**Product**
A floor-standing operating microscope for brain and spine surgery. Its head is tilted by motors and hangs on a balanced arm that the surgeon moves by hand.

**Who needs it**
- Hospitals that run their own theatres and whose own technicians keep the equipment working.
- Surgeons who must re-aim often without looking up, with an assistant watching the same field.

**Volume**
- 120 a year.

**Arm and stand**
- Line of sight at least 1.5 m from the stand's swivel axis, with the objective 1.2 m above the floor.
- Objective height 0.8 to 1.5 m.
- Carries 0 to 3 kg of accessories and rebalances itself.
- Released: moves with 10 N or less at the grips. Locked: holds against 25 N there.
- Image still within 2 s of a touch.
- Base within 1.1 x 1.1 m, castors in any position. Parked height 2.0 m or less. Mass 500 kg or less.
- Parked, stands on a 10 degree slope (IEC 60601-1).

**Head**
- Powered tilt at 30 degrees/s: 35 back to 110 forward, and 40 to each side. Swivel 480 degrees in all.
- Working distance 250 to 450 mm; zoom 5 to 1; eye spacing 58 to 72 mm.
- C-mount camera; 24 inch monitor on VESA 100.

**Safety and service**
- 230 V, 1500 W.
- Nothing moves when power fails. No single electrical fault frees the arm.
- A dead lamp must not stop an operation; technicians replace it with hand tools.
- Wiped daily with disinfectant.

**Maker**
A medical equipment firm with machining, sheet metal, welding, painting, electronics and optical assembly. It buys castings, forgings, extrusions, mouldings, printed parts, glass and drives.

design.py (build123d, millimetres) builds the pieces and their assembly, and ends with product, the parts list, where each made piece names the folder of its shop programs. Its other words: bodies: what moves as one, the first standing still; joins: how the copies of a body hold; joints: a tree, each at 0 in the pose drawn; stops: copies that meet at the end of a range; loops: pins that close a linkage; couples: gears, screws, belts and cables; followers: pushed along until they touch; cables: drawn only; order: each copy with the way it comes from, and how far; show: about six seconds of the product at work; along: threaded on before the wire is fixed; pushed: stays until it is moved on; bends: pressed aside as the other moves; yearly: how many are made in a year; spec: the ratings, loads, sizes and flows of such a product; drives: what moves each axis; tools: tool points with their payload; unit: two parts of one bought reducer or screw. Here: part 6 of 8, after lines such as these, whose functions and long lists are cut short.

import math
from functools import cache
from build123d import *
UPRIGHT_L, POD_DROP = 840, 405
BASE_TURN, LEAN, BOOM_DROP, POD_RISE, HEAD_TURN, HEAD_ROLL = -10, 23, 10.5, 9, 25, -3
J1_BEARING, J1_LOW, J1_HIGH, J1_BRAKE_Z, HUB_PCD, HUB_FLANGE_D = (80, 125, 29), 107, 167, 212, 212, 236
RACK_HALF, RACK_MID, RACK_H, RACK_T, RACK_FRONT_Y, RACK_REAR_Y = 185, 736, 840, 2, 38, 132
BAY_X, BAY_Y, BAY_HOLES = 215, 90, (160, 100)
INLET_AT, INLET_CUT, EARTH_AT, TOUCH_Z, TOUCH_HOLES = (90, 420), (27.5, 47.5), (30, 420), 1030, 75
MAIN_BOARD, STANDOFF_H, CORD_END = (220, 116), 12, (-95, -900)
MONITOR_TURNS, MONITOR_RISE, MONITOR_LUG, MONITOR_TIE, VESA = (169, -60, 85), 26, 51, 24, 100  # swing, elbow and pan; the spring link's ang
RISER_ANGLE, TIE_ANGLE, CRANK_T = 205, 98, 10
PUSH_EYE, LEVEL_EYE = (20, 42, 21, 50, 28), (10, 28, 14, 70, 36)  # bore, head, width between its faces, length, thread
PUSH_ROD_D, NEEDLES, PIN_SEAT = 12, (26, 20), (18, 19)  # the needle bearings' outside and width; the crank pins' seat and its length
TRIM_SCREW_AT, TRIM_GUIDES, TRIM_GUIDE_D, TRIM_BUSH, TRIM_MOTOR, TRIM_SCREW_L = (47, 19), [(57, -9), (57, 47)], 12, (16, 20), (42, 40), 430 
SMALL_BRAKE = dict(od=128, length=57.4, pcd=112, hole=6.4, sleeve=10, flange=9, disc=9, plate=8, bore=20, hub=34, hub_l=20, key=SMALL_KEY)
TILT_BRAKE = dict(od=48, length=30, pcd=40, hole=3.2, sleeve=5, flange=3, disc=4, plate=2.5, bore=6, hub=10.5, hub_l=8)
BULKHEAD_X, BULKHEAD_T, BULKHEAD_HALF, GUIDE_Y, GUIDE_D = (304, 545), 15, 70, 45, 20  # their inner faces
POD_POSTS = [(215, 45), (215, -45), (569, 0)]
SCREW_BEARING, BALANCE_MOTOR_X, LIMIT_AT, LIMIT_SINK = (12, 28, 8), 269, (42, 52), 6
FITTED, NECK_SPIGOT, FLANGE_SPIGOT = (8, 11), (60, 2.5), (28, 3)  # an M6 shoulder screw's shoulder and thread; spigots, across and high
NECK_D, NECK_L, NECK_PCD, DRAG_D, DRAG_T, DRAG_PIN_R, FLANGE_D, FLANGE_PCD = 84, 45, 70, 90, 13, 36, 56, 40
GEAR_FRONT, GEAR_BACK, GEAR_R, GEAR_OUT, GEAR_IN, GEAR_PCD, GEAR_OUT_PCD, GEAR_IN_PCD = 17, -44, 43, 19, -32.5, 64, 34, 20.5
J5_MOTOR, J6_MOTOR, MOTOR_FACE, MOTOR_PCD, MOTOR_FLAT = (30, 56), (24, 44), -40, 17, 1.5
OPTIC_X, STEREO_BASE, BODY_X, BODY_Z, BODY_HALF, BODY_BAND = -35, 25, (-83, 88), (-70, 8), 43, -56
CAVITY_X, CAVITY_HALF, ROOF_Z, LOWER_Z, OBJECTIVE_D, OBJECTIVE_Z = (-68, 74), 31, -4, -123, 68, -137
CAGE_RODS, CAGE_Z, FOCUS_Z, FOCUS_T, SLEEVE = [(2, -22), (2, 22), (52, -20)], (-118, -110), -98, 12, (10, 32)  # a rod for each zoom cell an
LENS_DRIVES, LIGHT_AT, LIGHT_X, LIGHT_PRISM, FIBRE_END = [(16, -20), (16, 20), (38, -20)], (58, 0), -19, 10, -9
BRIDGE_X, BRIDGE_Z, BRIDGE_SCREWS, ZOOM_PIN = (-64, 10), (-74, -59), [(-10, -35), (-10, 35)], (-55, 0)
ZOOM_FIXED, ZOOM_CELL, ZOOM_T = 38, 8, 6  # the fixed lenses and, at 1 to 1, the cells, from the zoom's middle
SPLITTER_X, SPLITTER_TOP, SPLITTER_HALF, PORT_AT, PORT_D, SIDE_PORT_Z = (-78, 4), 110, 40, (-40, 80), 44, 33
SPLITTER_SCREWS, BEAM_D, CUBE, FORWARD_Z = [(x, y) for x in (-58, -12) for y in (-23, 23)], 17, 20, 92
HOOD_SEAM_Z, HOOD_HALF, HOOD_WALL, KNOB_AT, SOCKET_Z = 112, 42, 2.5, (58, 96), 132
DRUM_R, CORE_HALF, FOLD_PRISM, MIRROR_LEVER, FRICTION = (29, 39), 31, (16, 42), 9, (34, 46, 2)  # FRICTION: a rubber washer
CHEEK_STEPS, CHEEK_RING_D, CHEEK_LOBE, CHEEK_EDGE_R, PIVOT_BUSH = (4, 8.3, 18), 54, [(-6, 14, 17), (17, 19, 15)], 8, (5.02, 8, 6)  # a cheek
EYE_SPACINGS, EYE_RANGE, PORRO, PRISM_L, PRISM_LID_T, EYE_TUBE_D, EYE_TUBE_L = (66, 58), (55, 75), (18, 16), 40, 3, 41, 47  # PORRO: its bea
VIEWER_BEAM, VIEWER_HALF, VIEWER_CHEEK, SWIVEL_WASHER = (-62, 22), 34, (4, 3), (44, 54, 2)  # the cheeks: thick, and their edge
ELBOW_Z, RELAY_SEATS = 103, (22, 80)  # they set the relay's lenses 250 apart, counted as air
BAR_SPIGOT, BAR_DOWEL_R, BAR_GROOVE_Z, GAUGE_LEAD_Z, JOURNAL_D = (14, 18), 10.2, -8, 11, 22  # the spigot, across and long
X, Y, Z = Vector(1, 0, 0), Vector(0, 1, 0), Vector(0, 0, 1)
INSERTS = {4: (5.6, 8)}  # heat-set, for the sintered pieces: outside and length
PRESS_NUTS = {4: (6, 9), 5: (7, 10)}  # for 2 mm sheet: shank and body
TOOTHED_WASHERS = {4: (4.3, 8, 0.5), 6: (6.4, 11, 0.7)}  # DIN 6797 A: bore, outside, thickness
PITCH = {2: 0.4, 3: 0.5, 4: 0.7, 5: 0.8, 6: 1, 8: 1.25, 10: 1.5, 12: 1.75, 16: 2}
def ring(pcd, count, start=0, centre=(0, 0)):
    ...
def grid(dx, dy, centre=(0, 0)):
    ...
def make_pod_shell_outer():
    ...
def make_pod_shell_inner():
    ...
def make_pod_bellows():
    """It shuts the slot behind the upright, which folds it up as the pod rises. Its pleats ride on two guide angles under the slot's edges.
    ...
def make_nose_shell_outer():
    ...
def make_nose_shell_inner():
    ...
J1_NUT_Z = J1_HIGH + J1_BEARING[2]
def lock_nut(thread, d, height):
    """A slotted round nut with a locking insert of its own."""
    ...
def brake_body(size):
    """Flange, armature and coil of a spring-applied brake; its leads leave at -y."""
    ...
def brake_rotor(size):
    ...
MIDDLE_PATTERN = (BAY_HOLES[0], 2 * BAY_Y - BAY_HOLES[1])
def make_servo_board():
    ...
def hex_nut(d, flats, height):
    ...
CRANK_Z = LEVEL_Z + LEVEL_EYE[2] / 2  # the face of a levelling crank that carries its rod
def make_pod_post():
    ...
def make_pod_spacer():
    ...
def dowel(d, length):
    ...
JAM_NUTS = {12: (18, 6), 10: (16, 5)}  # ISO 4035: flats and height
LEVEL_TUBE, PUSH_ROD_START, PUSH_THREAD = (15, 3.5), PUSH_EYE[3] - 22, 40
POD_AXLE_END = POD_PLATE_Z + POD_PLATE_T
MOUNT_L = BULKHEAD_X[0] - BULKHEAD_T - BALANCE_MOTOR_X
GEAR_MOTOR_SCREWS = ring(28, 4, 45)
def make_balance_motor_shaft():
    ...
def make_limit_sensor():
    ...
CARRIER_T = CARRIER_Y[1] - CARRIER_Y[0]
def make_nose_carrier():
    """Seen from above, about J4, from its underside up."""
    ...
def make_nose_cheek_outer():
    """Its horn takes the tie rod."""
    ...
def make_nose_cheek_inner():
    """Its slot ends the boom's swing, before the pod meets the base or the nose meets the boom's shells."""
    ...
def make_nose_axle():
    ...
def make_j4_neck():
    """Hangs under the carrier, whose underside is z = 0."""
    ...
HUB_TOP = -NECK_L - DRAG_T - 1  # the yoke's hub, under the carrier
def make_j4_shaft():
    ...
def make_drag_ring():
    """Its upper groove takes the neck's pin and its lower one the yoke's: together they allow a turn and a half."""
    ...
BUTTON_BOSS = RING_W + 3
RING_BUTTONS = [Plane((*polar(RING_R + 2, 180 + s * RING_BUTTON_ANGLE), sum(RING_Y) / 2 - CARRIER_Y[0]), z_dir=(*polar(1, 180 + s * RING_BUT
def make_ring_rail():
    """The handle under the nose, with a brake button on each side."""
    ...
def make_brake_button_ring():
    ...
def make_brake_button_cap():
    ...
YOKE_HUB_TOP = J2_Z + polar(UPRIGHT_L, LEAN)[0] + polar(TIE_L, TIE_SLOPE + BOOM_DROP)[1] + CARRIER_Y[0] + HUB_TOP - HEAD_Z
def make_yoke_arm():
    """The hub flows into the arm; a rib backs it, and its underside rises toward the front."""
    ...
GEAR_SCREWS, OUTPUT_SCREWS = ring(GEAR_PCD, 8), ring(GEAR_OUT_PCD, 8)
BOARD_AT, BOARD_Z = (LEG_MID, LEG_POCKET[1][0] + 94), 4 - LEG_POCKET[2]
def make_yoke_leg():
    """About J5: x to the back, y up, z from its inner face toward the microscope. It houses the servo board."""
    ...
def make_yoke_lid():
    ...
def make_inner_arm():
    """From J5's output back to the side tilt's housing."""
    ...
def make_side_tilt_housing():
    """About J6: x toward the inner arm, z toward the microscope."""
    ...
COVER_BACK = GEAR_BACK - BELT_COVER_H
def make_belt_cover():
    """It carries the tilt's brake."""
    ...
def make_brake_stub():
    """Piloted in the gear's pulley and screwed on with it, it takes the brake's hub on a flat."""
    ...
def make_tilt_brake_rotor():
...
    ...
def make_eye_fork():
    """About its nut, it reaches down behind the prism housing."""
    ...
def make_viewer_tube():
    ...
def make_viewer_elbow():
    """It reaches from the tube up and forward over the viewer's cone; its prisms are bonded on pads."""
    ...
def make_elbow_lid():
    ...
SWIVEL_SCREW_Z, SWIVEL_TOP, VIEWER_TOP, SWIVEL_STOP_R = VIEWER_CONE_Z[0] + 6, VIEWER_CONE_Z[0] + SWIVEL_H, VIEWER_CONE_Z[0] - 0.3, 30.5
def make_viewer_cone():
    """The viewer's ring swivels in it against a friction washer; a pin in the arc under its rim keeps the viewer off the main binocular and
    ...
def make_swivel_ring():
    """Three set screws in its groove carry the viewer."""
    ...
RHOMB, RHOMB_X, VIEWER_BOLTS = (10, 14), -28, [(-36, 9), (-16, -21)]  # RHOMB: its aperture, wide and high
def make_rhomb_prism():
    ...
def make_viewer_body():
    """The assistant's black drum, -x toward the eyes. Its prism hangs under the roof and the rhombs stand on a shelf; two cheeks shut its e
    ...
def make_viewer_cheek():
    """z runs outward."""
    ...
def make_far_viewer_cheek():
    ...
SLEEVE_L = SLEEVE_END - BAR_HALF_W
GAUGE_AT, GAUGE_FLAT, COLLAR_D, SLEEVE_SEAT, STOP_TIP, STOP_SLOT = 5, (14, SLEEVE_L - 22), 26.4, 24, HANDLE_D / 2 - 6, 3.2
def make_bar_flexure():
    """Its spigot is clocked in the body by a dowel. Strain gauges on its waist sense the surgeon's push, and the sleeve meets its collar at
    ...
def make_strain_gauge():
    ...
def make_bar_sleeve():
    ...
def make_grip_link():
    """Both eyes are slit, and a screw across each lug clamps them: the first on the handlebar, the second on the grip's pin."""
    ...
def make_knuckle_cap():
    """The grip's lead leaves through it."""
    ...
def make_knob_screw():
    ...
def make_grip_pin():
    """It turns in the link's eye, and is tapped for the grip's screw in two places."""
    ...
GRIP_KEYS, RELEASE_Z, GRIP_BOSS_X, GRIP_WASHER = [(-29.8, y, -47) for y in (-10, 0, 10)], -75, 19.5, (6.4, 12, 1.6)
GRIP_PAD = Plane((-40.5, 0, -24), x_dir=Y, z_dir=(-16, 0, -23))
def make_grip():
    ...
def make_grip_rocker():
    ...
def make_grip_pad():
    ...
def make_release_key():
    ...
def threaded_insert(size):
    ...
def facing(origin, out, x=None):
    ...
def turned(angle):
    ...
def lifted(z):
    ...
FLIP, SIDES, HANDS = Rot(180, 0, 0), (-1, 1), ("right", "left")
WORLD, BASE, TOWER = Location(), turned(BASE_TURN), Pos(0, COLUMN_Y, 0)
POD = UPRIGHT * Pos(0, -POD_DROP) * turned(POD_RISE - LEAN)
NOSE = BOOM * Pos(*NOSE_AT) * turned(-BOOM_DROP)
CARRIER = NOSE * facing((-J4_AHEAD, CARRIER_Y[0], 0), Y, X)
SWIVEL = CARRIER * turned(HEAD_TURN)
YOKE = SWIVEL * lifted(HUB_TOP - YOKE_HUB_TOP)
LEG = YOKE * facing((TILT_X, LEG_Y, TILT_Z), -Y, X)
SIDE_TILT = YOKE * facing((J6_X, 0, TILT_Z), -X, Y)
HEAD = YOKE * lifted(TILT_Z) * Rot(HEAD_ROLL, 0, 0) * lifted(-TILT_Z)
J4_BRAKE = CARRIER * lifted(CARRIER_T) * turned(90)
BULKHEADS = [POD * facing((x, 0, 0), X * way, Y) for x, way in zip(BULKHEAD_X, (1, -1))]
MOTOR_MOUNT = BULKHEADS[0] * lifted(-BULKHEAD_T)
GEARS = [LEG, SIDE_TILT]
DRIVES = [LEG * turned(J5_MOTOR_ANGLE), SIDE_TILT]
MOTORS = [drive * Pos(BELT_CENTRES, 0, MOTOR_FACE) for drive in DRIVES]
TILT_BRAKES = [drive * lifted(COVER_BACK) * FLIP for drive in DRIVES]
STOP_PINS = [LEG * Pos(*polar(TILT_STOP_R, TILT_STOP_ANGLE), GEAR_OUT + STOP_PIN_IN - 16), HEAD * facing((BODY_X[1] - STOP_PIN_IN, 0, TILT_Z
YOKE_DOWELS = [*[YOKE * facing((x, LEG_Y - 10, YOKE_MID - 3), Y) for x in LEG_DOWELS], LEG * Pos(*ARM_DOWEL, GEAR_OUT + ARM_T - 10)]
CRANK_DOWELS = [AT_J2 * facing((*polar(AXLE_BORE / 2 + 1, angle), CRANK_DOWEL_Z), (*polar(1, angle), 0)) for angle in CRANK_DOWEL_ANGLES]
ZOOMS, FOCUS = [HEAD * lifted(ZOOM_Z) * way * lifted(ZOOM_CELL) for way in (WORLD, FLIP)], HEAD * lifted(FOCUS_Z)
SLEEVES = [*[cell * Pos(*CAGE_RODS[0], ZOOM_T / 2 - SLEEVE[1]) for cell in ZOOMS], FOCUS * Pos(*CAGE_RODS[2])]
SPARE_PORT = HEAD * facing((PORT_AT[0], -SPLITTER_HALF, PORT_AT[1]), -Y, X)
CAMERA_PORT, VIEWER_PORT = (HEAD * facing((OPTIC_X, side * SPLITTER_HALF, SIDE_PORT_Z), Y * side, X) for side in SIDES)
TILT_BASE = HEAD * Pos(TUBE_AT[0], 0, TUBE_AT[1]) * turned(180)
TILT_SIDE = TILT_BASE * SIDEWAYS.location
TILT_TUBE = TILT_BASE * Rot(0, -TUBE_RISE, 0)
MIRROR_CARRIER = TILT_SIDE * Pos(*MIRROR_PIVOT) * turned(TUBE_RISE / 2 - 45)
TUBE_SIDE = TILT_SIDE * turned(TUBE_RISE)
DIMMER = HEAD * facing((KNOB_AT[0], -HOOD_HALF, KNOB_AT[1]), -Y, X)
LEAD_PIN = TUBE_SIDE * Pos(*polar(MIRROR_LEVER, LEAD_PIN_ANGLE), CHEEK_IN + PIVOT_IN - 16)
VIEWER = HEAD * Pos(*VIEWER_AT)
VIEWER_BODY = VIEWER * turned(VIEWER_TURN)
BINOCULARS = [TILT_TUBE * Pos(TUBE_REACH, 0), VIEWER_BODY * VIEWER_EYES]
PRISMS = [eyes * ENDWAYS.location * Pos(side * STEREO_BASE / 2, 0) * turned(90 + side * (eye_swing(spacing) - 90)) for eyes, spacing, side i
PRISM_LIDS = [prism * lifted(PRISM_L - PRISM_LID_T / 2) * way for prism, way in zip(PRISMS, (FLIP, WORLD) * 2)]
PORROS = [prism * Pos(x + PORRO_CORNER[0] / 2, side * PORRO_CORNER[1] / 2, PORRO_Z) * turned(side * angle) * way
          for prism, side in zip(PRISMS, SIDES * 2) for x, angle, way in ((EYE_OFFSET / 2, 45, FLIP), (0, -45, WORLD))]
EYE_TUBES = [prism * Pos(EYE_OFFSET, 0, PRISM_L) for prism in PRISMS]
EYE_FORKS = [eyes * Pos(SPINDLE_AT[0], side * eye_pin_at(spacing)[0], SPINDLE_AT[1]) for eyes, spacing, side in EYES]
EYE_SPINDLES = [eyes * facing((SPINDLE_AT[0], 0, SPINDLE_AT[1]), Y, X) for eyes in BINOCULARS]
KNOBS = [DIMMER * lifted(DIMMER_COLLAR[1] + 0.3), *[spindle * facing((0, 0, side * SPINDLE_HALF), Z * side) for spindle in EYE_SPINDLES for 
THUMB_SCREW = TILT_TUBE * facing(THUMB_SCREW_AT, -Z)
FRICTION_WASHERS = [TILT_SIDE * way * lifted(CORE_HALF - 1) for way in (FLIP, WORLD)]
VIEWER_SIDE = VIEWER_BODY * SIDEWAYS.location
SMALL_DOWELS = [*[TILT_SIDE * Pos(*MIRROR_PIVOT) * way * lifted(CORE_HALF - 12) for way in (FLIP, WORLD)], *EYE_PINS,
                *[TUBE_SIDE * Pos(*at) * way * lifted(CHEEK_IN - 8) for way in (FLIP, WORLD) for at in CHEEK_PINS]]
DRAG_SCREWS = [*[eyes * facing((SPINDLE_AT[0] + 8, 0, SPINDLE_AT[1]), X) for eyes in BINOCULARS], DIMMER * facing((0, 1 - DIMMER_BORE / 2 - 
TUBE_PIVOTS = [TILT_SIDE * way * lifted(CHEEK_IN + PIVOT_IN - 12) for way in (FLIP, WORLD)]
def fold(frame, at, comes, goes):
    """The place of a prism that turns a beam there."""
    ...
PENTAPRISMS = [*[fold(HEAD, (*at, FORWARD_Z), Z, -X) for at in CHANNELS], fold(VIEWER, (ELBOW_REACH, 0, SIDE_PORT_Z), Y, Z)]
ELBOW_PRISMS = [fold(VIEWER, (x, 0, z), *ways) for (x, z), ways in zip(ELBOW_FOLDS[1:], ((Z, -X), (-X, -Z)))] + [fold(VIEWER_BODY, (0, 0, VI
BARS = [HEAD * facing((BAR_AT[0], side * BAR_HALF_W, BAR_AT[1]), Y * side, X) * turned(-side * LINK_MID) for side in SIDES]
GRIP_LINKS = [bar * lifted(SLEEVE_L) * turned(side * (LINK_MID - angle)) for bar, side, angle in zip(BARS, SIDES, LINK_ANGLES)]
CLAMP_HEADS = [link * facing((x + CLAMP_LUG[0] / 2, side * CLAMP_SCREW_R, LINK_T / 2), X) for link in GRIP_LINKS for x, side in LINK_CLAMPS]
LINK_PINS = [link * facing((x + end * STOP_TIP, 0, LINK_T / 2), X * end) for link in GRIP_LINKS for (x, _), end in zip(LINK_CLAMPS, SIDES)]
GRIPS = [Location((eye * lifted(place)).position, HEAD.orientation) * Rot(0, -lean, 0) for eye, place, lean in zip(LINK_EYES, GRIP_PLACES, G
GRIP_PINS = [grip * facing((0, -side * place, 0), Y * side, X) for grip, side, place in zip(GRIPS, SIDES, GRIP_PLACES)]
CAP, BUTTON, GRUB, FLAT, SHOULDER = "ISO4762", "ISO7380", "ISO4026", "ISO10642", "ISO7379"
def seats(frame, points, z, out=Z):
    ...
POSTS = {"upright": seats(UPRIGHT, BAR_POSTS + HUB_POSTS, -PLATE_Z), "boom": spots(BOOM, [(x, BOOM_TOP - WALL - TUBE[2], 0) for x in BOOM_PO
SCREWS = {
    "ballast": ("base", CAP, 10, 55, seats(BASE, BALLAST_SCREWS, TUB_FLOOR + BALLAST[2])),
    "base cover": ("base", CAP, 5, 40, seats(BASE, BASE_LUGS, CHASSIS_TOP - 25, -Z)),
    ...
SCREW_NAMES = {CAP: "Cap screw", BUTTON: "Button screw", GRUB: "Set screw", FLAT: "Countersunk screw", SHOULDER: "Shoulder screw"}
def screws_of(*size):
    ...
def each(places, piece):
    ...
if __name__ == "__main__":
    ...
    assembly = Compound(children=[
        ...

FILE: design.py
        MOTOR_MOUNT * lifted(-MOUNT_L) * make_balance_motor_shaft(),  # Balance motor shaft-1
        *each([wall * Pos(*LIMIT_AT) for wall in BULKHEADS], make_limit_sensor()),  # Limit sensor
        *each([nut for wall in BULKHEADS for z, out in ((-LIMIT_SINK, Z), (-BULKHEAD_T, -Z)) for nut in seats(wall, [LIMIT_AT], z, out)], hex_nut(8, 13, 4)),  # Sensor nut
        *each(POSTS["pod"], make_pod_post()),  # Pod post
        *each(seats(POD, POD_POSTS, -POD_AXLE_END, -Z), make_pod_spacer()),  # Pod spacer
        POD * make_pod_shell_outer(),  # Outer pod shell-1
        POD * make_pod_shell_inner(),  # Inner pod shell-1
        POD * make_pod_bellows(),  # Pod bellows-1
        NOSE * make_nose_axle(),  # Nose axle-1
        NOSE * lifted(CRANK_Z) * make_nose_cheek_outer(),  # Outer nose cheek-1
        NOSE * lifted(-CRANK_Z - CRANK_T) * make_nose_cheek_inner(),  # Inner nose cheek-1
        CARRIER * make_nose_carrier(),  # Nose carrier-1
        NOSE * make_nose_shell_outer(),  # Outer nose shell-1
        NOSE * make_nose_shell_inner(),  # Inner nose shell-1
        CARRIER * make_ring_rail(),  # Ring rail-1
        *each([CARRIER * plane.location for plane in RING_BUTTONS], make_brake_button_ring()),  # Brake button
        *each([CARRIER * plane.location for plane in RING_BUTTONS], make_brake_button_cap()),  # Brake button cap
        *each([CARRIER * plane.offset(-BUTTON_BOSS).location * FLIP for plane in RING_BUTTONS], hex_nut(19, 22, 2.5)),  # Button nut
        CARRIER * make_j4_neck(),  # J4 neck-1
        SWIVEL * make_j4_shaft(),  # J4 shaft-1
        SWIVEL * lock_nut(30, 45, 9),  # J4 lock nut-1
        J4_BRAKE * brake_body(SMALL_BRAKE),  # J4 brake body-1
        SWIVEL * lifted(CARRIER_T) * brake_rotor(SMALL_BRAKE),  # J4 brake rotor-1
        CARRIER * lifted(HUB_TOP + 0.5) * make_drag_ring(),  # Drag ring-1
        *each([CARRIER * Pos(DRAG_PIN_R, 0, -NECK_L - 4), YOKE * Pos(-DRAG_PIN_R, 0, YOKE_HUB_TOP - 8)], dowel(5, 12)),  # Dowel 5x12
        YOKE * make_yoke_arm(),  # Yoke arm-1
        LEG * make_yoke_leg(),  # Yoke leg-1
        LEG * make_yoke_lid(),  # Yoke lid-1
        LEG * Pos(*BOARD_AT, BOARD_Z) * make_servo_board(),  # Servo board-1
        LEG * make_inner_arm(),  # Inner arm-1
        SIDE_TILT * make_side_tilt_housing(),  # Side tilt housing-1
        *each(GEARS, make_gear_housing()),  # Gear housing
        *each([LEG, SIDE_TILT * turned(-HEAD_ROLL)], make_gear_output()),  # Gear output

        *each(GEARS, make_gear_input()),  # Gear input
        *each(GEARS, make_gear_pulley()),  # Gear pulley
        *each([motor * lifted(-MOTOR_FACE) for motor in MOTORS], make_motor_pulley()),  # Motor pulley
        *each(DRIVES, make_timing_belt()),  # Timing belt
        *each(DRIVES, make_belt_cover()),  # Belt cover
        *each(GEARS, make_brake_stub()),  # Brake stub
        *each(TILT_BRAKES, brake_body(TILT_BRAKE)),  # Tilt brake body
        *each([gear * lifted(COVER_BACK) * FLIP for gear in GEARS], make_tilt_brake_rotor()),  # Tilt brake rotor
        *each(STOP_PINS, dowel(5, 16)),  # Dowel 5x16
        *each(YOKE_DOWELS + CRANK_DOWELS, dowel(6, 18)),  # Dowel 6x18
        MOTORS[0] * servo_case(J5_MOTOR),  # J5 motor-1
        MOTORS[0] * servo_rotor(J5_MOTOR),  # J5 motor rotor-1
        MOTORS[1] * servo_case(J6_MOTOR),  # J6 motor-1
        MOTORS[1] * servo_rotor(J6_MOTOR),  # J6 motor rotor-1
        HEAD * make_microscope_body(),  # Microscope body-1
        *each(seats(HEAD, CAGE_RODS, 0), make_cage_rod()),  # Cage rod
        *each(ZOOMS, make_zoom_carriage()),  # Zoom carriage
        FOCUS * make_focus_carriage(),  # Focus carriage-1
        *each(SLEEVES, make_carriage_sleeve()),  # Carriage sleeve
        HEAD * make_lens_bridge(),  # Lens bridge-1
        HEAD * Pos(*ZOOM_PIN, BRIDGE_Z[0]) * dowel(6, 70),  # Dowel 6x70-1
        *each([place for side in SIDES for place in seats(HEAD, CHANNELS, ZOOM_Z - side * ZOOM_FIXED - 2.5)], lens(20, 3.5, 1.5)),  # Zoom lens
        *each([*[place for cell in ZOOMS for place in seats(cell, CHANNELS, 1 - ZOOM_T / 2)], *[tube * lifted(2) for tube in EYE_TUBES]], lens(20, 4, -2)),  # Diverging lens
        FOCUS * Pos(OPTIC_X, 0, 2) * lens(50, 6, 3),  # Objective lens-1
        HEAD * Pos(OPTIC_X, 0, OBJECTIVE_Z + 6) * lens(50, 7, -4),  # Front lens-1
        fold(HEAD, (LIGHT_X, 0, LIGHT_Z), -X, -Z) * right_prism(LIGHT_PRISM, LIGHT_PRISM),  # Light prism-1
        HEAD * facing((LIGHT_X, 0, BRIDGE_Z[0] + 4), -Z) * lens(12, 1.5, 2.3),  # Condenser lens-1
        *each(seats(HEAD, LENS_DRIVES, BODY_Z[1]), make_lens_drive_case()),  # Lens drive
        ZOOMS[0] * Pos(*LENS_DRIVES[0], ZOOM_T / 2) * lens_drive_spindle(61),  # Zoom spindle-1
        ZOOMS[1] * facing((*LENS_DRIVES[0], -ZOOM_T / 2), -Z) * lens_drive_spindle(86),  # Lower zoom spindle-1
        FOCUS * Pos(*LENS_DRIVES[2], FOCUS_T) * lens_drive_spindle(131),  # Focus spindle-1
        HEAD * make_objective_plate(),  # Objective plate-1
        HEAD * Pos(OPTIC_X, 0) * make_objective_cell(),  # Objective cell-1
        HEAD * make_lower_cover(),  # Lower cover-1
        HEAD * make_splitter_housing(),  # Splitter housing-1
        *each([fold(HEAD, (*at, SIDE_PORT_Z), Z, Y * side) for at, side in zip(CHANNELS, SIDES)], make_beam_splitter()),  # Beam splitter
        *each(PENTAPRISMS, make_pentaprism()),  # Pentaprism
        HEAD * make_hood(),  # Hood-1
        HEAD * facing((BODY_X[1] + 0.5, 0, SOCKET_Z), X) * make_light_guide_socket(),  # Light guide socket-1
        DIMMER * make_dimmer_sleeve(),  # Dimmer sleeve-1
        DIMMER * make_dimmer_barrel(),  # Dimmer barrel-1
        DIMMER * facing((0, 0, -HOOD_HALF), Y) * make_light_rod(),  # Light rod-1
        *each(KNOBS, make_knob()),  # Knob
        SPARE_PORT * make_port_cap(),  # Port cap-1
        CAMERA_PORT * make_camera_adapter(),  # Camera adapter-1
        CAMERA_PORT * facing((0, 0, CAMERA_LENS_Z), -Z) * lens(15, 3, 1),  # Camera lens-1
        fold(CAMERA_PORT, (0, 0, CAMERA_Y), Z, X) * right_prism(CAMERA_PRISM, CAMERA_PRISM),  # Camera prism-1
        CAMERA_PORT * lifted(CAMERA_Y + 17) * make_adapter_cover(),  # Adapter cover-1
        CAMERA_PORT * facing((20, 0, CAMERA_Y), X, Y) * make_camera(),  # Camera-1
        TILT_BASE * make_tilt_base(),  # Tilt base-1
        fold(TILT_BASE, (0, 0, FOLD_Z), X, -Z) * right_prism(*FOLD_PRISM),  # Deflecting prism-1
        MIRROR_CARRIER * make_mirror_carrier(),  # Mirror carrier-1
        MIRROR_CARRIER * facing((0, MIRROR_LEVER, 0), Y, X) * plane_mirror(*MIRROR),  # Tilt mirror-1
        *each(FRICTION_WASHERS, plain_washer(*FRICTION)),  # Friction washer
        *each([TILT_SIDE * way * lifted(CORE_HALF - PIVOT_BUSH[2]) for way in (FLIP, WORLD)], make_pivot_bush()),  # Pivot bush
        *each(TUBE_PIVOTS, dowel(5, 12)),  # Pivot pin
        TUBE_SIDE * lifted(-CHEEK_IN) * make_binocular_cheek(),  # Binocular cheek-1
        TUBE_SIDE * lifted(CHEEK_IN) * make_left_binocular_cheek(),  # Left binocular cheek-1
        TILT_TUBE * make_binocular_body(),  # Binocular body-1
        LEAD_PIN * dowel(4, 16),  # Dowel 4x16-1
        THUMB_SCREW * make_thumb_screw(),  # Thumb screw-1
        *each(PRISMS[::2], make_left_prism_housing()),  # Left prism housing
        *each(PRISMS[1::2], make_prism_housing()),  # Prism housing
        *each(PRISM_LIDS, make_prism_lid()),  # Prism lid
        *each(PRISMS, make_lens_cell()),  # Lens cell
        *each([prism * facing((0, 0, -4), -Z) for prism in PRISMS], lens(18, 4, 1)),  # Tube lens
        *each(PORROS, make_eye_prism()),  # Eye prism
        *each(EYE_TUBES, make_eyepiece_tube()),  # Eyepiece tube
        *each([tube * lifted(EYE_TUBE_L) for tube in EYE_TUBES], make_eyepiece()),  # Eyepiece
        *each(EYE_SPINDLES, make_eye_spindle()),  # Eye spindle
        *each([fork * facing((0, 0, 0), Y) for fork in EYE_FORKS], make_eye_nut()),  # Eye nut
        *each(DRAG_SCREWS, make_drag_screw()),  # Drag screw
        *each(EYE_FORKS, make_eye_fork()),  # Eye fork
        VIEWER_PORT * make_viewer_tube(),  # Viewer tube-1
        VIEWER * make_viewer_elbow(),  # Viewer elbow-1
        VIEWER * make_elbow_lid(),  # Elbow lid-1
        *each(ELBOW_PRISMS, right_prism(CUBE, CUBE)),  # Elbow prism
        *each([frame * lifted(z) for frame, z in zip((VIEWER_PORT, VIEWER), RELAY_SEATS)], lens(25, 3.5, 1.5)),  # Relay lens
        VIEWER * make_viewer_cone(),  # Viewer cone-1
        VIEWER_BODY * make_viewer_body(),  # Viewer body-1
        VIEWER_SIDE * lifted(VIEWER_HALF) * make_viewer_cheek(),  # Viewer cheek-1
        VIEWER_SIDE * lifted(-VIEWER_HALF) * make_far_viewer_cheek(),  # Far viewer cheek-1
        VIEWER_BODY * make_swivel_ring(),  # Swivel ring-1
        VIEWER * lifted(SWIVEL_TOP) * plain_washer(*SWIVEL_WASHER),  # Swivel washer-1
        VIEWER_BODY * Pos(-SWIVEL_STOP_R, 0, VIEWER_TOP - 5.5) * dowel(3, 8),  # Dowel 3x8-1
        *each([BINOCULARS[1] * Pos(RHOMB_X, 0) * way for way in (FLIP, WORLD)], make_rhomb_prism()),  # Rhomb prism
        *each(BARS, make_bar_flexure()),  # Bar flexure
        *each([bar * turned(angle) * Pos(GAUGE_AT, 0, sum(GAUGE_FLAT) / 2) for bar in BARS for angle in (0, 180)], make_strain_gauge()),  # Strain gauge
        *each(BARS, make_bar_sleeve()),  # Bar sleeve
        *each(GRIP_LINKS, make_grip_link()),  # Grip link
        *each([bar * lifted(SLEEVE_L) for bar in BARS], make_knuckle_cap()),  # Knuckle cap
        *each(LINK_PINS, dowel(3, 6)),  # Dowel 3x6
        CLAMP_HEADS[2] * make_knob_screw(),  # Knob screw-1
        *each(GRIP_PINS, make_grip_pin()),  # Grip pin
        BINOCULARS[1] * Pos(CELL_PIN_X, 0, FRONT_Z[0]) * dowel(4, 28),  # Dowel 4x28-1
        *each([bar * Pos(0, BAR_DOWEL_R, -6) for bar in BARS] + SMALL_DOWELS, dowel(3, 12)),  # Dowel 3x12
        *each(GRIPS, make_grip()),  # Grip
        *each([grip * Pos(*key) for grip in GRIPS for key in GRIP_KEYS[::2]], make_grip_rocker()),  # Grey rocker
        *each([grip * Pos(*GRIP_KEYS[1]) for grip in GRIPS], make_grip_rocker()),  # Blue rocker
        *each([grip * GRIP_PAD.location for grip in GRIPS], make_grip_pad()),  # Grip pad
        *each(GRIPS, make_release_key()),  # Release key
        *each([grip * facing((GRIP_BOSS_X, 0, 0), X) for grip in GRIPS], plain_washer(*GRIP_WASHER)),  # Washer M6
        *each(seats(HEAD, HOOD_SCREWS, BODY_Z[1]), threaded_insert(4)),  # Insert M4
        *screws_of(CAP, 2, 8),  # Cap screw M2x8
        *screws_of(CAP, 3, 6),  # Cap screw M3x6
        *screws_of(CAP, 3, 8),  # Cap screw M3x8
        *screws_of(CAP, 3, 10),  # Cap screw M3x10
        *screws_of(CAP, 3, 12),  # Cap screw M3x12
        *screws_of(CAP, 3, 14),  # Cap screw M3x14
        *screws_of(CAP, 3, 16),  # Cap screw M3x16
        *screws_of(CAP, 3, 25),  # Cap screw M3x25
        *screws_of(CAP, 3, 35),  # Cap screw M3x35
        *screws_of(CAP, 4, 12),  # Cap screw M4x12
        *screws_of(CAP, 4, 16),  # Cap screw M4x16
        *screws_of(CAP, 5, 16),  # Cap screw M5x16
        *screws_of(CAP, 5, 20),  # Cap screw M5x20
        *screws_of(CAP, 5, 25),  # Cap screw M5x25
        *screws_of(CAP, 5, 30),  # Cap screw M5x30
        *screws_of(CAP, 5, 40),  # Cap screw M5x40
        *screws_of(CAP, 5, 65),  # Cap screw M5x65
        *screws_of(CAP, 6, 10),  # Cap screw M6x10
        *screws_of(CAP, 6, 16),  # Cap screw M6x16
        *screws_of(CAP, 6, 20),  # Cap screw M6x20
        *screws_of(CAP, 6, 25),  # Cap screw M6x25
        *screws_of(CAP, 6, 70),  # Cap screw M6x70
        *screws_of(CAP, 8, 20),  # Cap screw M8x20
        *screws_of(CAP, 8, 25),  # Cap screw M8x25
        *screws_of(CAP, 8, 30),  # Cap screw M8x30
        *screws_of(CAP, 8, 35),  # Cap screw M8x35
        *screws_of(CAP, 8, 80),  # Cap screw M8x80
        *screws_of(CAP, 8, 90),  # Cap screw M8x90
        *screws_of(CAP, 10, 20),  # Cap screw M10x20
        *screws_of(CAP, 10, 35),  # Cap screw M10x35
        *screws_of(CAP, 10, 45),  # Cap screw M10x45
        *screws_of(CAP, 10, 55),  # Cap screw M10x55
        *screws_of(BUTTON, 3, 8),  # Button screw M3x8
        *screws_of(BUTTON, 3, 10),  # Button screw M3x10
        *screws_of(BUTTON, 3, 12),  # Button screw M3x12
        *screws_of(BUTTON, 4, 6),  # Button screw M4x6
        *screws_of(BUTTON, 4, 8),  # Button screw M4x8
        *screws_of(BUTTON, 4, 10),  # Button screw M4x10
        *screws_of(BUTTON, 4, 12),  # Button screw M4x12
        *screws_of(BUTTON, 4, 16),  # Button screw M4x16
        *screws_of(BUTTON, 5, 8),  # Button screw M5x8
        *screws_of(BUTTON, 5, 20),  # Button screw M5x20
        *screws_of(BUTTON, 5, 30),  # Button screw M5x30
        *screws_of(BUTTON, 6, 16),  # Button screw M6x16
        *screws_of(BUTTON, 6, 20),  # Button screw M6x20
        *screws_of(BUTTON, 10, 25),  # Button screw M10x25
        *screws_of(GRUB, 4, 6),  # Set screw M4x6
        *screws_of(GRUB, 4, 8),  # Set screw M4x8
        *screws_of(GRUB, 4, 16),  # Set screw M4x16
        *screws_of(FLAT, 6, 16),  # Countersunk screw M6x16
        *screws_of(FLAT, 8, 20),  # Countersunk screw M8x20
        *screws_of(FLAT, 8, 30),  # Countersunk screw M8x30
        *screws_of(SHOULDER, 6, 20),  # Shoulder screw M6x20
    ])


# ======== The product ========
def named(piece, *numbers):
    return [f"{piece}-{k}" for k in numbers]


def every(piece, count):
    return named(piece, *range(1, count + 1))


def one(pieces):
    return [f"{piece}-1" for piece in pieces.split(", ")]


def made(material, finish, pieces):
    return {piece: {"folder": piece.lower().replace(" ", "_"), "material": material, "finish": finish} for piece in pieces.split(", ")}


def bought(name, finish, grams=None, threads=(), **more):
    return {"bought": name, "finish": finish, **({"grams": grams} if grams else {}), **({"threads": list(threads)} if threads else {}), **more}


def thread(male, d, start, end, pitch=None):
    return {"male": male, "d": d, "pitch": pitch or PITCH[d], "from": list(start), "to": list(end)}


def tapped(d, points, z0, z1):
    return [thread(False, d, (x, y, z0), (x, y, z1)) for x, y in points]


ALUMINIUM, EXTRUDED, STEEL, SHAFT_STEEL = "aluminium 6061-T6", "aluminium 6063-T6", "mild steel S235", "steel C45"
GREY, SILVER, BLUE, BLACK = "#a9abab paint", "#c3c5c7 paint", "#1238c8 paint", "#141416 paint"
CASTOR, MONITOR_ARM, DISPLAY = "twin-wheel castor 150 mm, 200 kg, total lock, stem M16", "monitor arm with gas spring, 12 kg, VESA 100, with friction brakes in its swivels, lift and tilt", "surgical LCD monitor 24 inch, 24 V 60 W, VESA 100"
BRAKE, J4_BRAKE_UNIT = "spring-applied brake 60 N m, 24 V, bore 30, 165 x 77.3, flange", "spring-applied brake 16 N m, 24 V, bore 20, 128 x 57.4, flange"
REDUCER, GEAR_MOTOR = "strain wave reducer, hollow unit 14, 100 to 1, 7.8 N m, bore 14", "DC motor with planetary gearbox and encoder, 36 across, 24 V 1 A, 110 rpm, 1.5 N m"
J5_SERVO, J6_SERVO = "brushless servo motor 30 x 56, 24 V, 22 mN m, Hall sensors", "brushless servo motor 24 x 44, 24 V, 16 mN m, Hall sensors"
LEAD_SCREW, LENS_DRIVE = "lead screw Tr20x4 with bronze flange nut, machined ends", "linear stepper actuator 20 mm, 24 V 0.25 A, 20 N, with its spindle"
ANGULAR, TAPER, THIN = "angular contact bearing 7006, 30 x 55 x 13", "taper roller bearing 32016, 80 x 125 x 29", "sealed ball bearing 61812, 60 x 78 x 10"
GROOVED, BOOM_TAPER, ROD_END = "sealed deep-groove ball bearing 6006, 30 x 55 x 13", "tapered roller bearing 32006 X, cup and cone, 30 x 55 x 17", "lined spherical rod end 10 mm, male M10, long shank, 14 kN"
TILT_BRAKE_UNIT, TRIM_STEPPER = "spring-applied brake 0.5 N m, 24 V 6 W, D bore 6, 48 x 30, flange", f"lead screw stepper motor NEMA 17 x 40, 24 V 1 A, Tr8x2, {TRIM_SCREW_L} long, with its flange nut"
XENON = "xenon light source 230 V 300 W, with fan, thermal cut-out, remote input and plug-in lamp module"
PUSH_BUTTON, MAINS_FAN = "push button 19 mm, 24 V 1 A, momentary, two contacts, yellow bezel", "mains axial fan 92 x 92 x 25, 230 V 12 W, 58 m3/h"
EYE_SCREW = "lead screw Tr8x2, left and right hand, 100 long, machined ends, with two round plastic nuts"
CASE_THREADS = tapped(4, grid(*BAY_HOLES), 0, 12)

PIECES = {
    **made("cast iron", BLACK, "Chassis"),
    **made(STEEL, BLACK, "Ballast, Counterweight, Outer pod plate, Inner pod plate, Bulkhead"),
    **made("ABS", BLUE, "Base cover"),
    **made("ABS", GREY, "Tower cap, Outer upright shell, Inner upright shell, Outer hub shell, Inner hub shell, Top boom shell, Bottom boom shell, Outer pod shell, Inner pod shell, Outer nose shell, Inner nose shell"),
    **made("ABS", "light grey plastic", "Shell lug, Pod spacer"),
    **made("PA12", "#101c3a paint", "Ring rail"),
    **made("PA12", SILVER, "Hood"),
    **made("PA12", BLUE, "Lower cover"),
    **made("PA12", BLACK, "Grip, Eye fork"),
    **made(EXTRUDED, GREY, "Column"),
    **made(EXTRUDED, "aluminium", "Upright beam, Boom tube"),
    **made("ABS", "black plastic", "Slot strip, Holder clamp, Knob, Light guide socket"),
    **made("steel DC01", GREY, "Foot switch holder, Lower near panel, Lower far panel, Upper near panel, Upper far panel, Back panel, Lamp door"),
    **made("galvanised steel DX51D", "zinc steel", "Rack side, Shelf"),
    **made(ALUMINIUM, GREY, "Foot, Column cap, Slot end, Column stud, Axle boss, Tower deck, Yoke arm, Yoke leg, Yoke lid, Inner arm, Side tilt housing, Belt cover, J4 neck, Drag ring"),
    **made(ALUMINIUM, BLACK, "Push rail"),
    **made(ALUMINIUM, "aluminium", "Outer upright plate, Inner upright plate, Tie bar, Upright post, Boom post, Pod post, Hinge spacer, Boom tail, Boom head, Pod collar, J1 hub, Motor mount, Nose carrier, Gear pulley, Trim bracket"),
    **made(ALUMINIUM, SILVER, "Microscope body, Splitter housing, Prism housing, Left prism housing, Prism lid, Port cap, Camera adapter, Adapter cover, Viewer tube, Viewer cone, Bar sleeve, Grip link, Knuckle cap, Grip pin"),
    **made(ALUMINIUM, SILVER, "Tilt base, Binocular body, Binocular cheek, Left binocular cheek, Viewer elbow, Elbow lid, Dimmer sleeve"),
    **made(ALUMINIUM, BLACK, "Viewer body, Viewer cheek, Far viewer cheek"),
    **made("brass C360", "brass", "Lens cell, Swivel ring, Dimmer barrel"),
    **made(ALUMINIUM, "black anodised aluminium", "Zoom carriage, Focus carriage, Lens bridge, Objective plate, Objective cell, Mirror carrier, Eyepiece tube"),
    **made("stainless steel 303", "stainless steel", "Cage rod"),
    **made("phosphor bronze", "bronze", "Carriage sleeve"),
    **made("alloy steel 42CrMo4", "blackened steel", "Bar flexure"),
    **made(SHAFT_STEEL, "blackened steel", "J1 spindle, J2 axle, Elbow shaft, Pod axle, Nose axle, J4 shaft, Fixed crank, Level crank, Pod crank, Outer nose cheek, Inner nose cheek, Axle washer"),
    **made(SHAFT_STEEL, "blackened steel", "End cap, Boom bearing spacer, Nose bearing spacer, Brake spacer, Crank spacer, Push eye, Brake stub"),
    **made("case-hardening steel 16MnCr5", "steel", "Crank pin, Boom pin"),
    **made(STEEL, "blackened steel", "Trim weight"),
    **made(STEEL, "zinc steel", "Push rod, Riser rod, Tie rod, Rail plate"),
    **made("FR4", "green", "Main board, Servo board"),
    **made("rubber EPDM", "black rubber", "Cable clamp"),
    "Castor stem": bought(CASTOR, "zinc steel", 220, [thread(True, 16, (0, 0, 0), (0, 0, 24))]),
    "Castor housing": bought(CASTOR, "black plastic", 620),
    "Castor wheels": bought(CASTOR, "#2b2c2e plastic", 700),
    "Wheel cap": bought(CASTOR, "#8f9092 plastic", 40),
    "Castor pedal": bought(CASTOR, "#e3b02c plastic", 25),
    "J1 bearing cone": bought(TAPER, "steel", 800),
    "J1 bearing cup": bought(TAPER, "steel", 470),
    **{f"{kind} {part} ring": bought(name, "steel", grams) for kind, name in (("Bearing", GROOVED), ("Paired bearing", ANGULAR)) for part, grams in (("outer", 65), ("inner", 50))},
    "Boom bearing cup": bought(BOOM_TAPER, "steel", 65),
    "Boom bearing cone": bought(BOOM_TAPER, "steel", 105),
    "Needle bearing": bought("caged needle roller bearing HK2020, greased, 20 x 26 x 20", "steel", 24),
    "J2 bearing outer ring": bought(THIN, "steel", 58),
    "J2 bearing inner ring": bought(THIN, "steel", 48),
    "Screw bearing outer ring": {"bought": "BEARING 6001"},
    "Screw bearing inner ring": {"bought": "BEARING 6001"},
    "J1 lock nut": bought("lock nut KMK15 with locking insert, M75x2", "steel", 300, [thread(False, 75, (0, 0, 0), (0, 0, 14), 2)]),
    "J4 lock nut": bought("lock nut KMK6 with locking insert, M30x1.5", "steel", 60, [thread(False, 30, (0, 0, 0), (0, 0, 9), 1.5)]),
    "Brake body": bought(BRAKE, "blackened steel", 6959),
    "Brake rotor": bought(BRAKE, "steel", 578),
    "J4 brake body": bought(J4_BRAKE_UNIT, "blackened steel", 3100),
    "J4 brake rotor": bought(J4_BRAKE_UNIT, "steel", 230),
    "Tilt brake body": bought(TILT_BRAKE_UNIT, "blackened steel", 220),
    "Tilt brake rotor": bought(TILT_BRAKE_UNIT, "steel", 13),
    **{f"Key {size}": bought(f"parallel key DIN 6885 A {size}", "steel", material=SHAFT_STEEL) for size in ("18x11x50", "8x7x45", "8x7x28", "8x7x18", "8x7x14", "6x6x18")},
    **{f"Dowel {d}x{length}": bought(f"hardened dowel pin {d} m6 x {length}, steel, ISO 8734", "steel", material="hardened shaft steel") for d, length in ((10, 30), (10, 60), (6, 18), (6, 70), (5, 12), (5, 16), (4, 16), (4, 28), (3, 12), (3, 8), (3, 6))},
    "Pivot pin": bought("hardened dowel pin 5 m6 x 12, steel, ISO 8734", "steel", material="hardened shaft steel"),
    "Pivot bush": bought("sintered bronze bush 5 x 8 x 6", "bronze", material="sintered bronze"),
    "Buffer": bought("polyurethane buffer sleeve 16 x 12 for a 10 mm pin, 90 Shore A", "black rubber", material="TPU"),
    "Pod bellows": bought("flat pleated way cover, 180 wide, with end bar and guide angles, cut to length", "#c9cbcb rubber", material="rubber", flexible=True),
    "Slit lip": bought("split-lip slot seal strip 20 x 1, cut to length", "#a9abab rubber", material="rubber", flexible=True),
    "Rod end M10": bought(ROD_END, "zinc steel", threads=[thread(True, 10, (LEVEL_EYE[3] - LEVEL_EYE[4], 0, 0), (LEVEL_EYE[3], 0, 0))], material=SHAFT_STEEL),
    "Rod end ring 10": bought(ROD_END, "steel", material="bearing steel 100Cr6"),
    "Transformer": bought("medical isolation transformer 230 V, 1500 VA, with thermal cut-out", "black plastic", 14000, tapped(4, grid(*MIDDLE_PATTERN), 0, 12)),
    "Power supply": bought("medical power supply 230 V to 24 V, 21 A, 500 W, with fan", "aluminium", 1300, CASE_THREADS),
    "Recorder": bought("medical HD video recorder 230 V 80 W, with fan", "light grey paint", 3200, CASE_THREADS),
    "Camera controller": bought("HD camera control unit 230 V 20 W", "light grey paint", 1900, CASE_THREADS),
    "Xenon source": bought(XENON, "light grey paint", 4900, CASE_THREADS),
    "Lamp module": bought(XENON, "black plastic", 600),
    "Foot switch socket": bought("circular panel socket M16, 6 poles, 24 V 1 A", "nickel", 12, [thread(True, 16, (0, 0, 0), (0, 0, -12), 1)]),
    "Socket nut": bought("hex lock nut M16x1, 19 across flats, 3 high", "nickel", 3, [thread(False, 16, (0, 0, 0), (0, 0, 3), 1)]),
    "Standoff": bought("hexagon standoff M4 x 12, female both ends", "brass", threads=tapped(4, [(0, 0)], 0, STANDOFF_H), material="brass C360"),
    "Mains inlet": bought("medical mains inlet IEC C14 with two-pole switch and fuses, 250 V 10 A, snap-in", "black plastic", 30),
    "Mains connector": bought("IEC C13 connector of the mains cord, 10 A", "#9c9ea0 plastic", 35),
    "Mains plug": bought("earthed mains plug of the cord, 16 A", "#9c9ea0 plastic", 45),
    "Earth stud": bought("equipotential earth stud DIN 42801, M6", "nickel", 12, [thread(True, 6, (0, 0, 0), (0, 0, -16))]),
    **{f"Insert M{d}": bought(f"knurled heat-set threaded insert M{d} x {length}", "brass", threads=tapped(d, [(0, 0)], 0, length), material="brass C360") for d, (_, length) in INSERTS.items()},
    **{f"Press nut M{d}": bought(f"self-clinching nut M{d} for 2 mm sheet, knurled", "zinc steel", threads=tapped(d, [(0, 0)], -0.2, -RACK_T - 3.5), material=SHAFT_STEEL) for d in PRESS_NUTS},
    "Grommet": bought("rubber grommet, bore 15, for a hole of 20", "black rubber", material="rubber"),
    "Column grommet": bought("rubber grommet, bore 22, for a hole of 25", "black rubber", material="rubber"),
    "Large washer M6": bought("plain washer ISO 7094 6", "zinc steel", material=STEEL),
    "Washer M6": bought("plain washer ISO 7089 6", "stainless steel", material="stainless steel"),
    **{f"Toothed washer M{d}": bought(f"toothed lock washer DIN 6797 A {bore}", "zinc steel", material="spring steel") for d, (bore, *_) in TOOTHED_WASHERS.items()},
    "Fan frame": bought(MAINS_FAN, "black paint", 167),
    "Fan rotor": bought(MAINS_FAN, "dark grey plastic", 103),
    **{f"Jam nut M{d}": {"bought": f"ISO4035 M{d}"} for d in JAM_NUTS},
    "Nut M6": {"bought": "ISO4032 M6"},
    "Locking nut M4": {"bought": "ISO10511 M4"},
    "Sensor nut": {"bought": "ISO4035 M8x1"},
    "Button nut": bought("hex lock nut M19x1, 22 across flats, 2.5 high", "nickel", 3, [thread(False, 19, (0, 0, 0), (0, 0, 2.5), 1)]),
    "Touch panel": bought("touch panel 8 inch, 24 V 10 W, VESA 75", "dark grey plastic", 900, tapped(4, grid(TOUCH_HOLES, TOUCH_HOLES), 0, 10)),
    "Monitor post": bought(MONITOR_ARM, GREY, 1500, tapped(4, grid(*MIDDLE_PATTERN), 0, 12)),
    "Monitor swing link": bought(MONITOR_ARM, GREY, 900),
    "Monitor spring link": bought(MONITOR_ARM, "#d4d5d6 paint", 1050),
    **{f"Monitor {part}": bought(MONITOR_ARM, GREY, grams) for part, grams in (("elbow", 300), ("tie rod", 180), ("wrist", 250), ("pan head", 150), ("plate", 170))},
    "Monitor case": bought(DISPLAY, "#e4e4e2 plastic", 5600, tapped(4, grid(VESA, VESA), 0, 10)),
    "Monitor screen": bought(DISPLAY, "#16262e plastic", 1400),
    "Guide shaft": bought("hardened and ground shaft 20 h6, cut to length", "steel", material="hardened shaft steel"),
    "Guide bush": bought("sintered bronze bush 20 x 26 x 25", "bronze", material="sintered bronze"),
    "Lead screw": bought(LEAD_SCREW, "steel", 580),
    "Lead nut": bought(LEAD_SCREW, "bronze", 150),
    "Balance motor": bought(GEAR_MOTOR, "steel", 390, tapped(3, GEAR_MOTOR_SCREWS, 0, -7)),
    "Balance motor shaft": bought(GEAR_MOTOR, "steel", 12),
    "Trim shaft": bought("hardened and ground shaft 12 h6, cut to length", "steel", material="hardened shaft steel"),
    "Trim bush": bought("sintered bronze bush 12 x 16 x 20", "bronze", material="sintered bronze"),
    "Trim motor": bought(TRIM_STEPPER, "black paint", 270, tapped(3, grid(31, 31), 0, 5)),
    "Trim screw": bought(TRIM_STEPPER, "stainless steel", 160),
    "Trim nut": bought(TRIM_STEPPER, "brass", 13),
    "Inclinometer": bought("inclination sensor, one axis, 5 V 10 mA, analogue output", "black plastic", 25),
    "Limit sensor": bought("inductive proximity sensor M8x1, 24 V, PNP, 2 mm", "stainless steel", 12, [thread(True, 8, (0, 0, -0.5), (0, 0, -26), 1)]),
    "Brake button": bought(PUSH_BUTTON, "#d9a521 plastic", 14, [thread(True, 19, (0, 0, 0), (0, 0, -22), 1)]),
    "Brake button cap": bought(PUSH_BUTTON, "black plastic", 2),
    **{f"{colour} rocker": bought("sealed miniature rocker switch 8 x 22, momentary both ways, 24 V 50 mA", finish, 3) for colour, finish in (("Grey", "#9a9ea3 plastic"), ("Blue", "#1f6fd8 plastic"))},
    "Grip pad": bought("sealed four-way navigation switch 28 x 16, with a common contact, 24 V 50 mA", "#9a9ea3 plastic", 4),
    "Release key": bought("sealed trigger switch 14 x 36, momentary, two contacts, 24 V 0.5 A", "black plastic", 6),
    "Gear housing": bought(REDUCER, "steel", 483),
    "Gear output": bought(REDUCER, "steel", 142, tapped(3, OUTPUT_SCREWS, GEAR_OUT, GEAR_OUT - 4.5)),
    "Gear input": bought(REDUCER, "steel", 74, tapped(3, ring(GEAR_IN_PCD, 6), GEAR_IN, GEAR_IN + 4.5)),
    "Motor pulley": bought("timing pulley T2.5, 10 teeth, D bore 4, flanged", "aluminium", 2),
    "Timing belt": bought("timing belt T2.5, 200 long, 6 wide", "black rubber", 2, material="TPU"),
    "J5 motor": bought(J5_SERVO, "black anodised aluminium", 150, tapped(2, ring(MOTOR_PCD, 2), 0, 5)),
    "J5 motor rotor": bought(J5_SERVO, "steel", 42),
    "J6 motor": bought(J6_SERVO, "black anodised aluminium", 76, tapped(2, ring(MOTOR_PCD, 2), 0, 5)),

    "J6 motor rotor": bought(J6_SERVO, "steel", 22),
    # The focus carriage's 24 mm between the two objective lenses give working distances of 222 to 528.
    **{name: bought(f"achromat lens {size}, coated", "clear", material="glass") for name, size in (
        ("Objective lens", "50 mm, f 137 mm"), ("Front lens", "50 mm, f -140 mm"), ("Zoom lens", "20 mm, f 60 mm"), ("Diverging lens", "20 mm, f -30 mm"),
        ("Tube lens", "18 mm, f 112 mm"), ("Relay lens", "25 mm, f 125 mm"), ("Camera lens", "15 mm, f 50 mm"))},
    **{name: bought(kind, "clear", material="glass") for name, kind in (
        ("Condenser lens", "aspheric condenser lens 12 mm, f 15 mm"), ("Beam splitter", "beam splitter cube 20 mm, 70 to 30"), ("Pentaprism", "pentaprism 20 mm"), ("Eye prism", "Porro prism 34 x 16, round ends"),
        ("Deflecting prism", "right-angle prism 16 x 42, silvered"), ("Elbow prism", "right-angle prism 20 mm"), ("Camera prism", "right-angle prism 12.5 mm"), ("Light prism", "right-angle prism 10 mm, silvered"),
        ("Rhomb prism", "rhomboid prism 10 x 14"), ("Tilt mirror", "front-surface mirror 28 x 42 x 3"), ("Light rod", "clad glass light rod 5 x 10.5"))},
    **{name: bought("flat rubber washer {} x {} x {}, NBR".format(*size), "black rubber", material="rubber NBR") for name, size in (("Friction washer", FRICTION), ("Swivel washer", SWIVEL_WASHER))},
    "Eye spindle": bought(EYE_SCREW, "blackened steel", 28),
    "Eye nut": bought(EYE_SCREW, "black plastic", 2),
    "Drag screw": bought("nylon-tipped set screw M3 x 5", "blackened steel", threads=[thread(True, 3, (0, 0, 0), (0, 0, -3.7))], material="steel C45"),
    "Thumb screw": bought("knurled thumb screw M5 with a plain end 4 x 15, head 16 x 26", "black plastic", 9, [thread(True, 5, (0, 0, 0), (0, 0, -7))]),
    "Lens drive": bought(LENS_DRIVE, "steel", 55, [thread(True, 10, (0, 0, 0), (0, 0, -9))]),
    **{name: bought(LENS_DRIVE, "stainless steel", grams, [thread(True, 3, (0, 0, 0), (0, 0, -6))]) for name, grams in (("Zoom spindle", 6), ("Lower zoom spindle", 9), ("Focus spindle", 13))},
    "Camera": bought("HD camera head, C-mount, 12 V 3 W", "#d8d9da paint", 90, [thread(True, 25.4, (0, 0, 0), (0, 0, -4), 0.794)]),
    "Eyepiece": bought("wide-field eyepiece 10x, 30 mm, with eyecup", "black plastic", 95),
    "Knob screw": bought("knurled knob screw M5x16, 22 mm", "black plastic", 9, [thread(True, 5, (0, 0, 0), (0, 0, -16))]),
    "Strain gauge": bought("foil strain gauge, half bridge, 350 ohm", "#c8782a plastic", 0.1),
    **{f"{SCREW_NAMES[standard]} M{d}x{length}": {"bought": f"{standard} M{d}x{length}"} for _, standard, d, length, _ in SCREWS.values()},
    "Shoulder screw M6x20": bought("shoulder screw ISO 7379 8 x 20, M6", "blackened steel", 15, [thread(True, 6, (0, 0, -20), (0, 0, -20 - FITTED[1]))]),
}
for piece, threads in {"J1 spindle": [thread(True, 75, (0, 0, J1_NUT_Z + 1), (0, 0, J1_BRAKE_Z - 1), 2)], "J4 shaft": [thread(True, 30, (0, 0, 0), (0, 0, 10), 1.5)],
                       "Cage rod": [thread(True, 5, (0, 0, ROOF_Z + 2), (0, 0, ROOF_Z + 9))],
                       "Push rod": [thread(True, PUSH_ROD_D, (0, 0, z), (0, 0, z + way * PUSH_THREAD)) for z, way in ((PUSH_ROD_START, 1), (UPRIGHT_L + POD_DROP - PUSH_ROD_START, -1))],
                       "Push eye": [thread(False, PUSH_ROD_D, (PUSH_EYE[3], 0, 0), (PUSH_EYE[3] - PUSH_EYE[4], 0, 0))],
                       "Microscope body": tapped(5, CAGE_RODS, ROOF_Z, BODY_Z[1])}.items():
    PIECES[piece]["threads"] = threads

HOUSINGS = [f"{piece}-{k}" for k in (1, 2) for piece in ("Left prism housing", "Prism housing")]
BODIES = {
    "base": [],
    **{f"castor {k}": named("Castor housing", k) + named("Castor pedal", k) for k in range(1, 5)},
    **{f"wheels {k}": named("Castor wheels", k) + named("Wheel cap", 2 * k - 1, 2 * k) for k in range(1, 5)},
    "column": one("J1 hub, Brake body, Foot, Column, Column cap, Slot end, Column stud, Slot strip, Foot switch holder, Holder clamp, Push rail, Lower near panel, Lower far panel, Upper near panel, Upper far panel, Back panel, "
                  "Tower deck, Grommet, Transformer, Power supply, Recorder, Camera controller, Main board, Mains inlet, Mains connector, Earth stud, Fan frame, Touch panel, Monitor post, Axle boss, J2 axle, "
                  "Fixed crank, J2 bearing inner ring, Key 18x11x50, Key 8x7x14, Buffer, Dowel 10x30, Rod end ring 10, Rail plate, Lamp door, Foot switch socket, Socket nut, Brake spacer, End cap")
    + [copy for piece in ("J1 bearing cup", "Rack side", "Tower cap", "Xenon source", "Lamp module", "Column grommet", "Toothed washer M6") for copy in every(piece, 2)] + every("Shelf", 5) + every("Press nut M4", 20) + every("Nut M6", 4)
    + every("Press nut M5", 20) + every("Toothed washer M4", 12) + every("Locking nut M4", 4) + every("Standoff", 4) + named("Shell lug", 5, 6, 7, 8) + named("Dowel 6x18", 4, 5) + ["Brake rotor-2", "Key 8x7x28-2"],
    "fan": one("Fan rotor"),
    "monitor": one("Monitor swing link"),
    **{f"monitor {part}": one(f"Monitor {part}") for part in ("elbow", "spring link", "tie rod", "wrist", "pan head")},
    "screen": one("Monitor plate, Monitor case, Monitor screen"),
    "upright": one("Outer upright plate, Inner upright plate, Upright beam, Outer upright shell, Inner upright shell, Outer hub shell, Inner hub shell, J2 bearing outer ring, Trim motor, Inclinometer")
    + [copy for piece in ("Tie bar", "Cable clamp", "Trim bracket", "Trim shaft") for copy in every(piece, 2)] + every("Upright post", 4) + named("Brake body", 2, 3),
    "trim": one("Trim weight, Trim nut") + every("Trim bush", 4),
    "trim screw": one("Trim screw"),
    "boom": one("Boom tube, Boom tail, Boom head, Top boom shell, Bottom boom shell, Slit lip, Dowel 10x60, Boom pin, Large washer M6") + every("Boom post", 2) + every("Boom bearing cup", 2) + ["Buffer-3"],
    "elbow": one("Elbow shaft, Boom bearing spacer") + every("Boom bearing cone", 2) + named("End cap", 2, 3) + every("Level crank", 2) + every("Hinge spacer", 2) + every("Key 8x7x18", 2) + named("Rod end ring 10", 2, 3),
    "pod": one("Pod axle, Pod crank, Outer pod plate, Inner pod plate, Motor mount, Balance motor, Outer pod shell, Inner pod shell, Pod bellows, Crank pin, Crank spacer, Key 8x7x45")
    + [copy for piece in ("Pod collar", "Axle washer", "Bulkhead", "Guide shaft", "Screw bearing outer ring", "Limit sensor") for copy in every(piece, 2)]
    + every("Pod post", 3) + every("Pod spacer", 3) + every("Sensor nut", 4) + ["Brake rotor-3", "Key 8x7x28-3", "Buffer-2", "Dowel 10x30-2", "Brake spacer-2", "Inclinometer-2"],
    "push rod": one("Push rod") + every("Push eye", 2) + every("Needle bearing", 2) + every("Jam nut M12", 2),
    "riser rod": one("Riser rod") + named("Rod end M10", 1, 2) + named("Jam nut M10", 1, 2),
    "tie rod": one("Tie rod") + named("Rod end M10", 3, 4) + named("Jam nut M10", 3, 4),
    "weight": one("Counterweight, Lead nut") + every("Guide bush", 4),
    "lead screw": one("Lead screw, Balance motor shaft") + every("Screw bearing inner ring", 2),
    "nose": one("Nose axle, Outer nose cheek, Inner nose cheek, Nose carrier, Outer nose shell, Inner nose shell, Ring rail, J4 neck, J4 brake body, Dowel 5x12, Nose bearing spacer")
    + every("Brake button", 2) + every("Brake button cap", 2) + every("Button nut", 2) + named("Hinge spacer", 3, 4) + named("Axle washer", 3, 4) + named("Shell lug", 9, 10) + ["Rod end ring 10-4"],
    "drag ring": one("Drag ring"),
    "yoke": one("J4 shaft, J4 lock nut, J4 brake rotor, Key 6x6x18, Yoke arm, Yoke leg, Yoke lid, Servo board, Gear housing, Timing belt, Belt cover, J5 motor, Tilt brake body") + ["Dowel 5x12-2"] + every("Dowel 6x18", 2),
    "inner arm": one("Inner arm, Side tilt housing, Gear output, J6 motor, Dowel 5x16") + ["Gear housing-2", "Timing belt-2", "Belt cover-2", "Tilt brake body-2", "Dowel 6x18-3"],
    **{f"{axis} input": [f"{piece}-{k}" for piece in ("Gear input", "Gear pulley", "Brake stub", "Tilt brake rotor")] for k, axis in ((1, "J5"), (2, "J6"))},
    **{f"{axis} rotor": one(f"{axis} motor rotor") + named("Motor pulley", k) for k, axis in ((1, "J5"), (2, "J6"))},
    "head": one("Microscope body, Lens bridge, Dowel 6x70, Light prism, Front lens, Condenser lens, Objective plate, Objective cell, Lower cover, Splitter housing, Hood, Dimmer sleeve, Light guide socket, Port cap, Camera adapter, "
                "Camera lens, Camera prism, Adapter cover, Camera, Tilt base, Deflecting prism, Viewer tube, Viewer elbow, Elbow lid, Viewer cone, Swivel washer")
    + [copy for piece in ("Insert M4", "Beam splitter", "Elbow prism", "Relay lens", "Bar flexure", "Bar sleeve", "Knuckle cap", "Friction washer", "Pivot bush") for copy in every(piece, 2)]
    + [copy for piece in ("Cage rod", "Lens drive", "Pentaprism") for copy in every(piece, 3)]
    + [copy for piece in ("Zoom lens", "Dowel 3x12", "Strain gauge") for copy in every(piece, 4)] + ["Gear output-2", "Dowel 5x16-2", "Drag screw-3"],
    "dimmer": one("Dimmer barrel, Light rod, Knob"),
    **{f"{hand} handle": named("Grip link", k) + named("Dowel 3x6", 2 * k - 1, 2 * k) + one("Knob screw") * (hand == "left") for k, hand in enumerate(HANDS, 1)},
    **{f"{hand} grip": [f"{piece}-{k}" for piece in ("Grip pin", "Grip", "Blue rocker", "Grip pad", "Release key", "Washer M6")] + named("Grey rocker", 2 * k - 1, 2 * k) for k, hand in enumerate(HANDS, 1)},
    "zoom": one("Zoom carriage, Carriage sleeve, Zoom spindle") + named("Diverging lens", 1, 2),
    "lower zoom": ["Zoom carriage-2", "Carriage sleeve-2", "Lower zoom spindle-1"] + named("Diverging lens", 3, 4),
    "focus": one("Focus carriage, Focus spindle, Objective lens") + ["Carriage sleeve-3"],
    "tube": one("Binocular body, Binocular cheek, Left binocular cheek, Dowel 4x16, Thumb screw, Drag screw") + every("Pivot pin", 2) + named("Dowel 3x12", 9, 10, 11, 12),
    "tilt mirror": one("Mirror carrier, Tilt mirror"),
    "viewer": one("Viewer body, Viewer cheek, Far viewer cheek, Swivel ring, Dowel 3x8, Dowel 4x28") + every("Rhomb prism", 2) + ["Elbow prism-3", "Drag screw-2"],
    **{f"eye spindle {k}": named("Eye spindle", k) + named("Knob", 2 * k, 2 * k + 1) for k in (1, 2)},
    **{f"eye fork {k}": named("Eye fork", k) + named("Eye nut", k) for k in range(1, 5)},
    **{f"eye {k}": [housing, *[f"{piece}-{k}" for piece in ("Prism lid", "Lens cell", "Tube lens", "Eyepiece tube", "Eyepiece")], *named("Eye prism", 2 * k - 1, 2 * k), f"Diverging lens-{4 + k}", f"Dowel 3x12-{4 + k}"]
       for k, housing in enumerate(HOUSINGS, 1)},
}
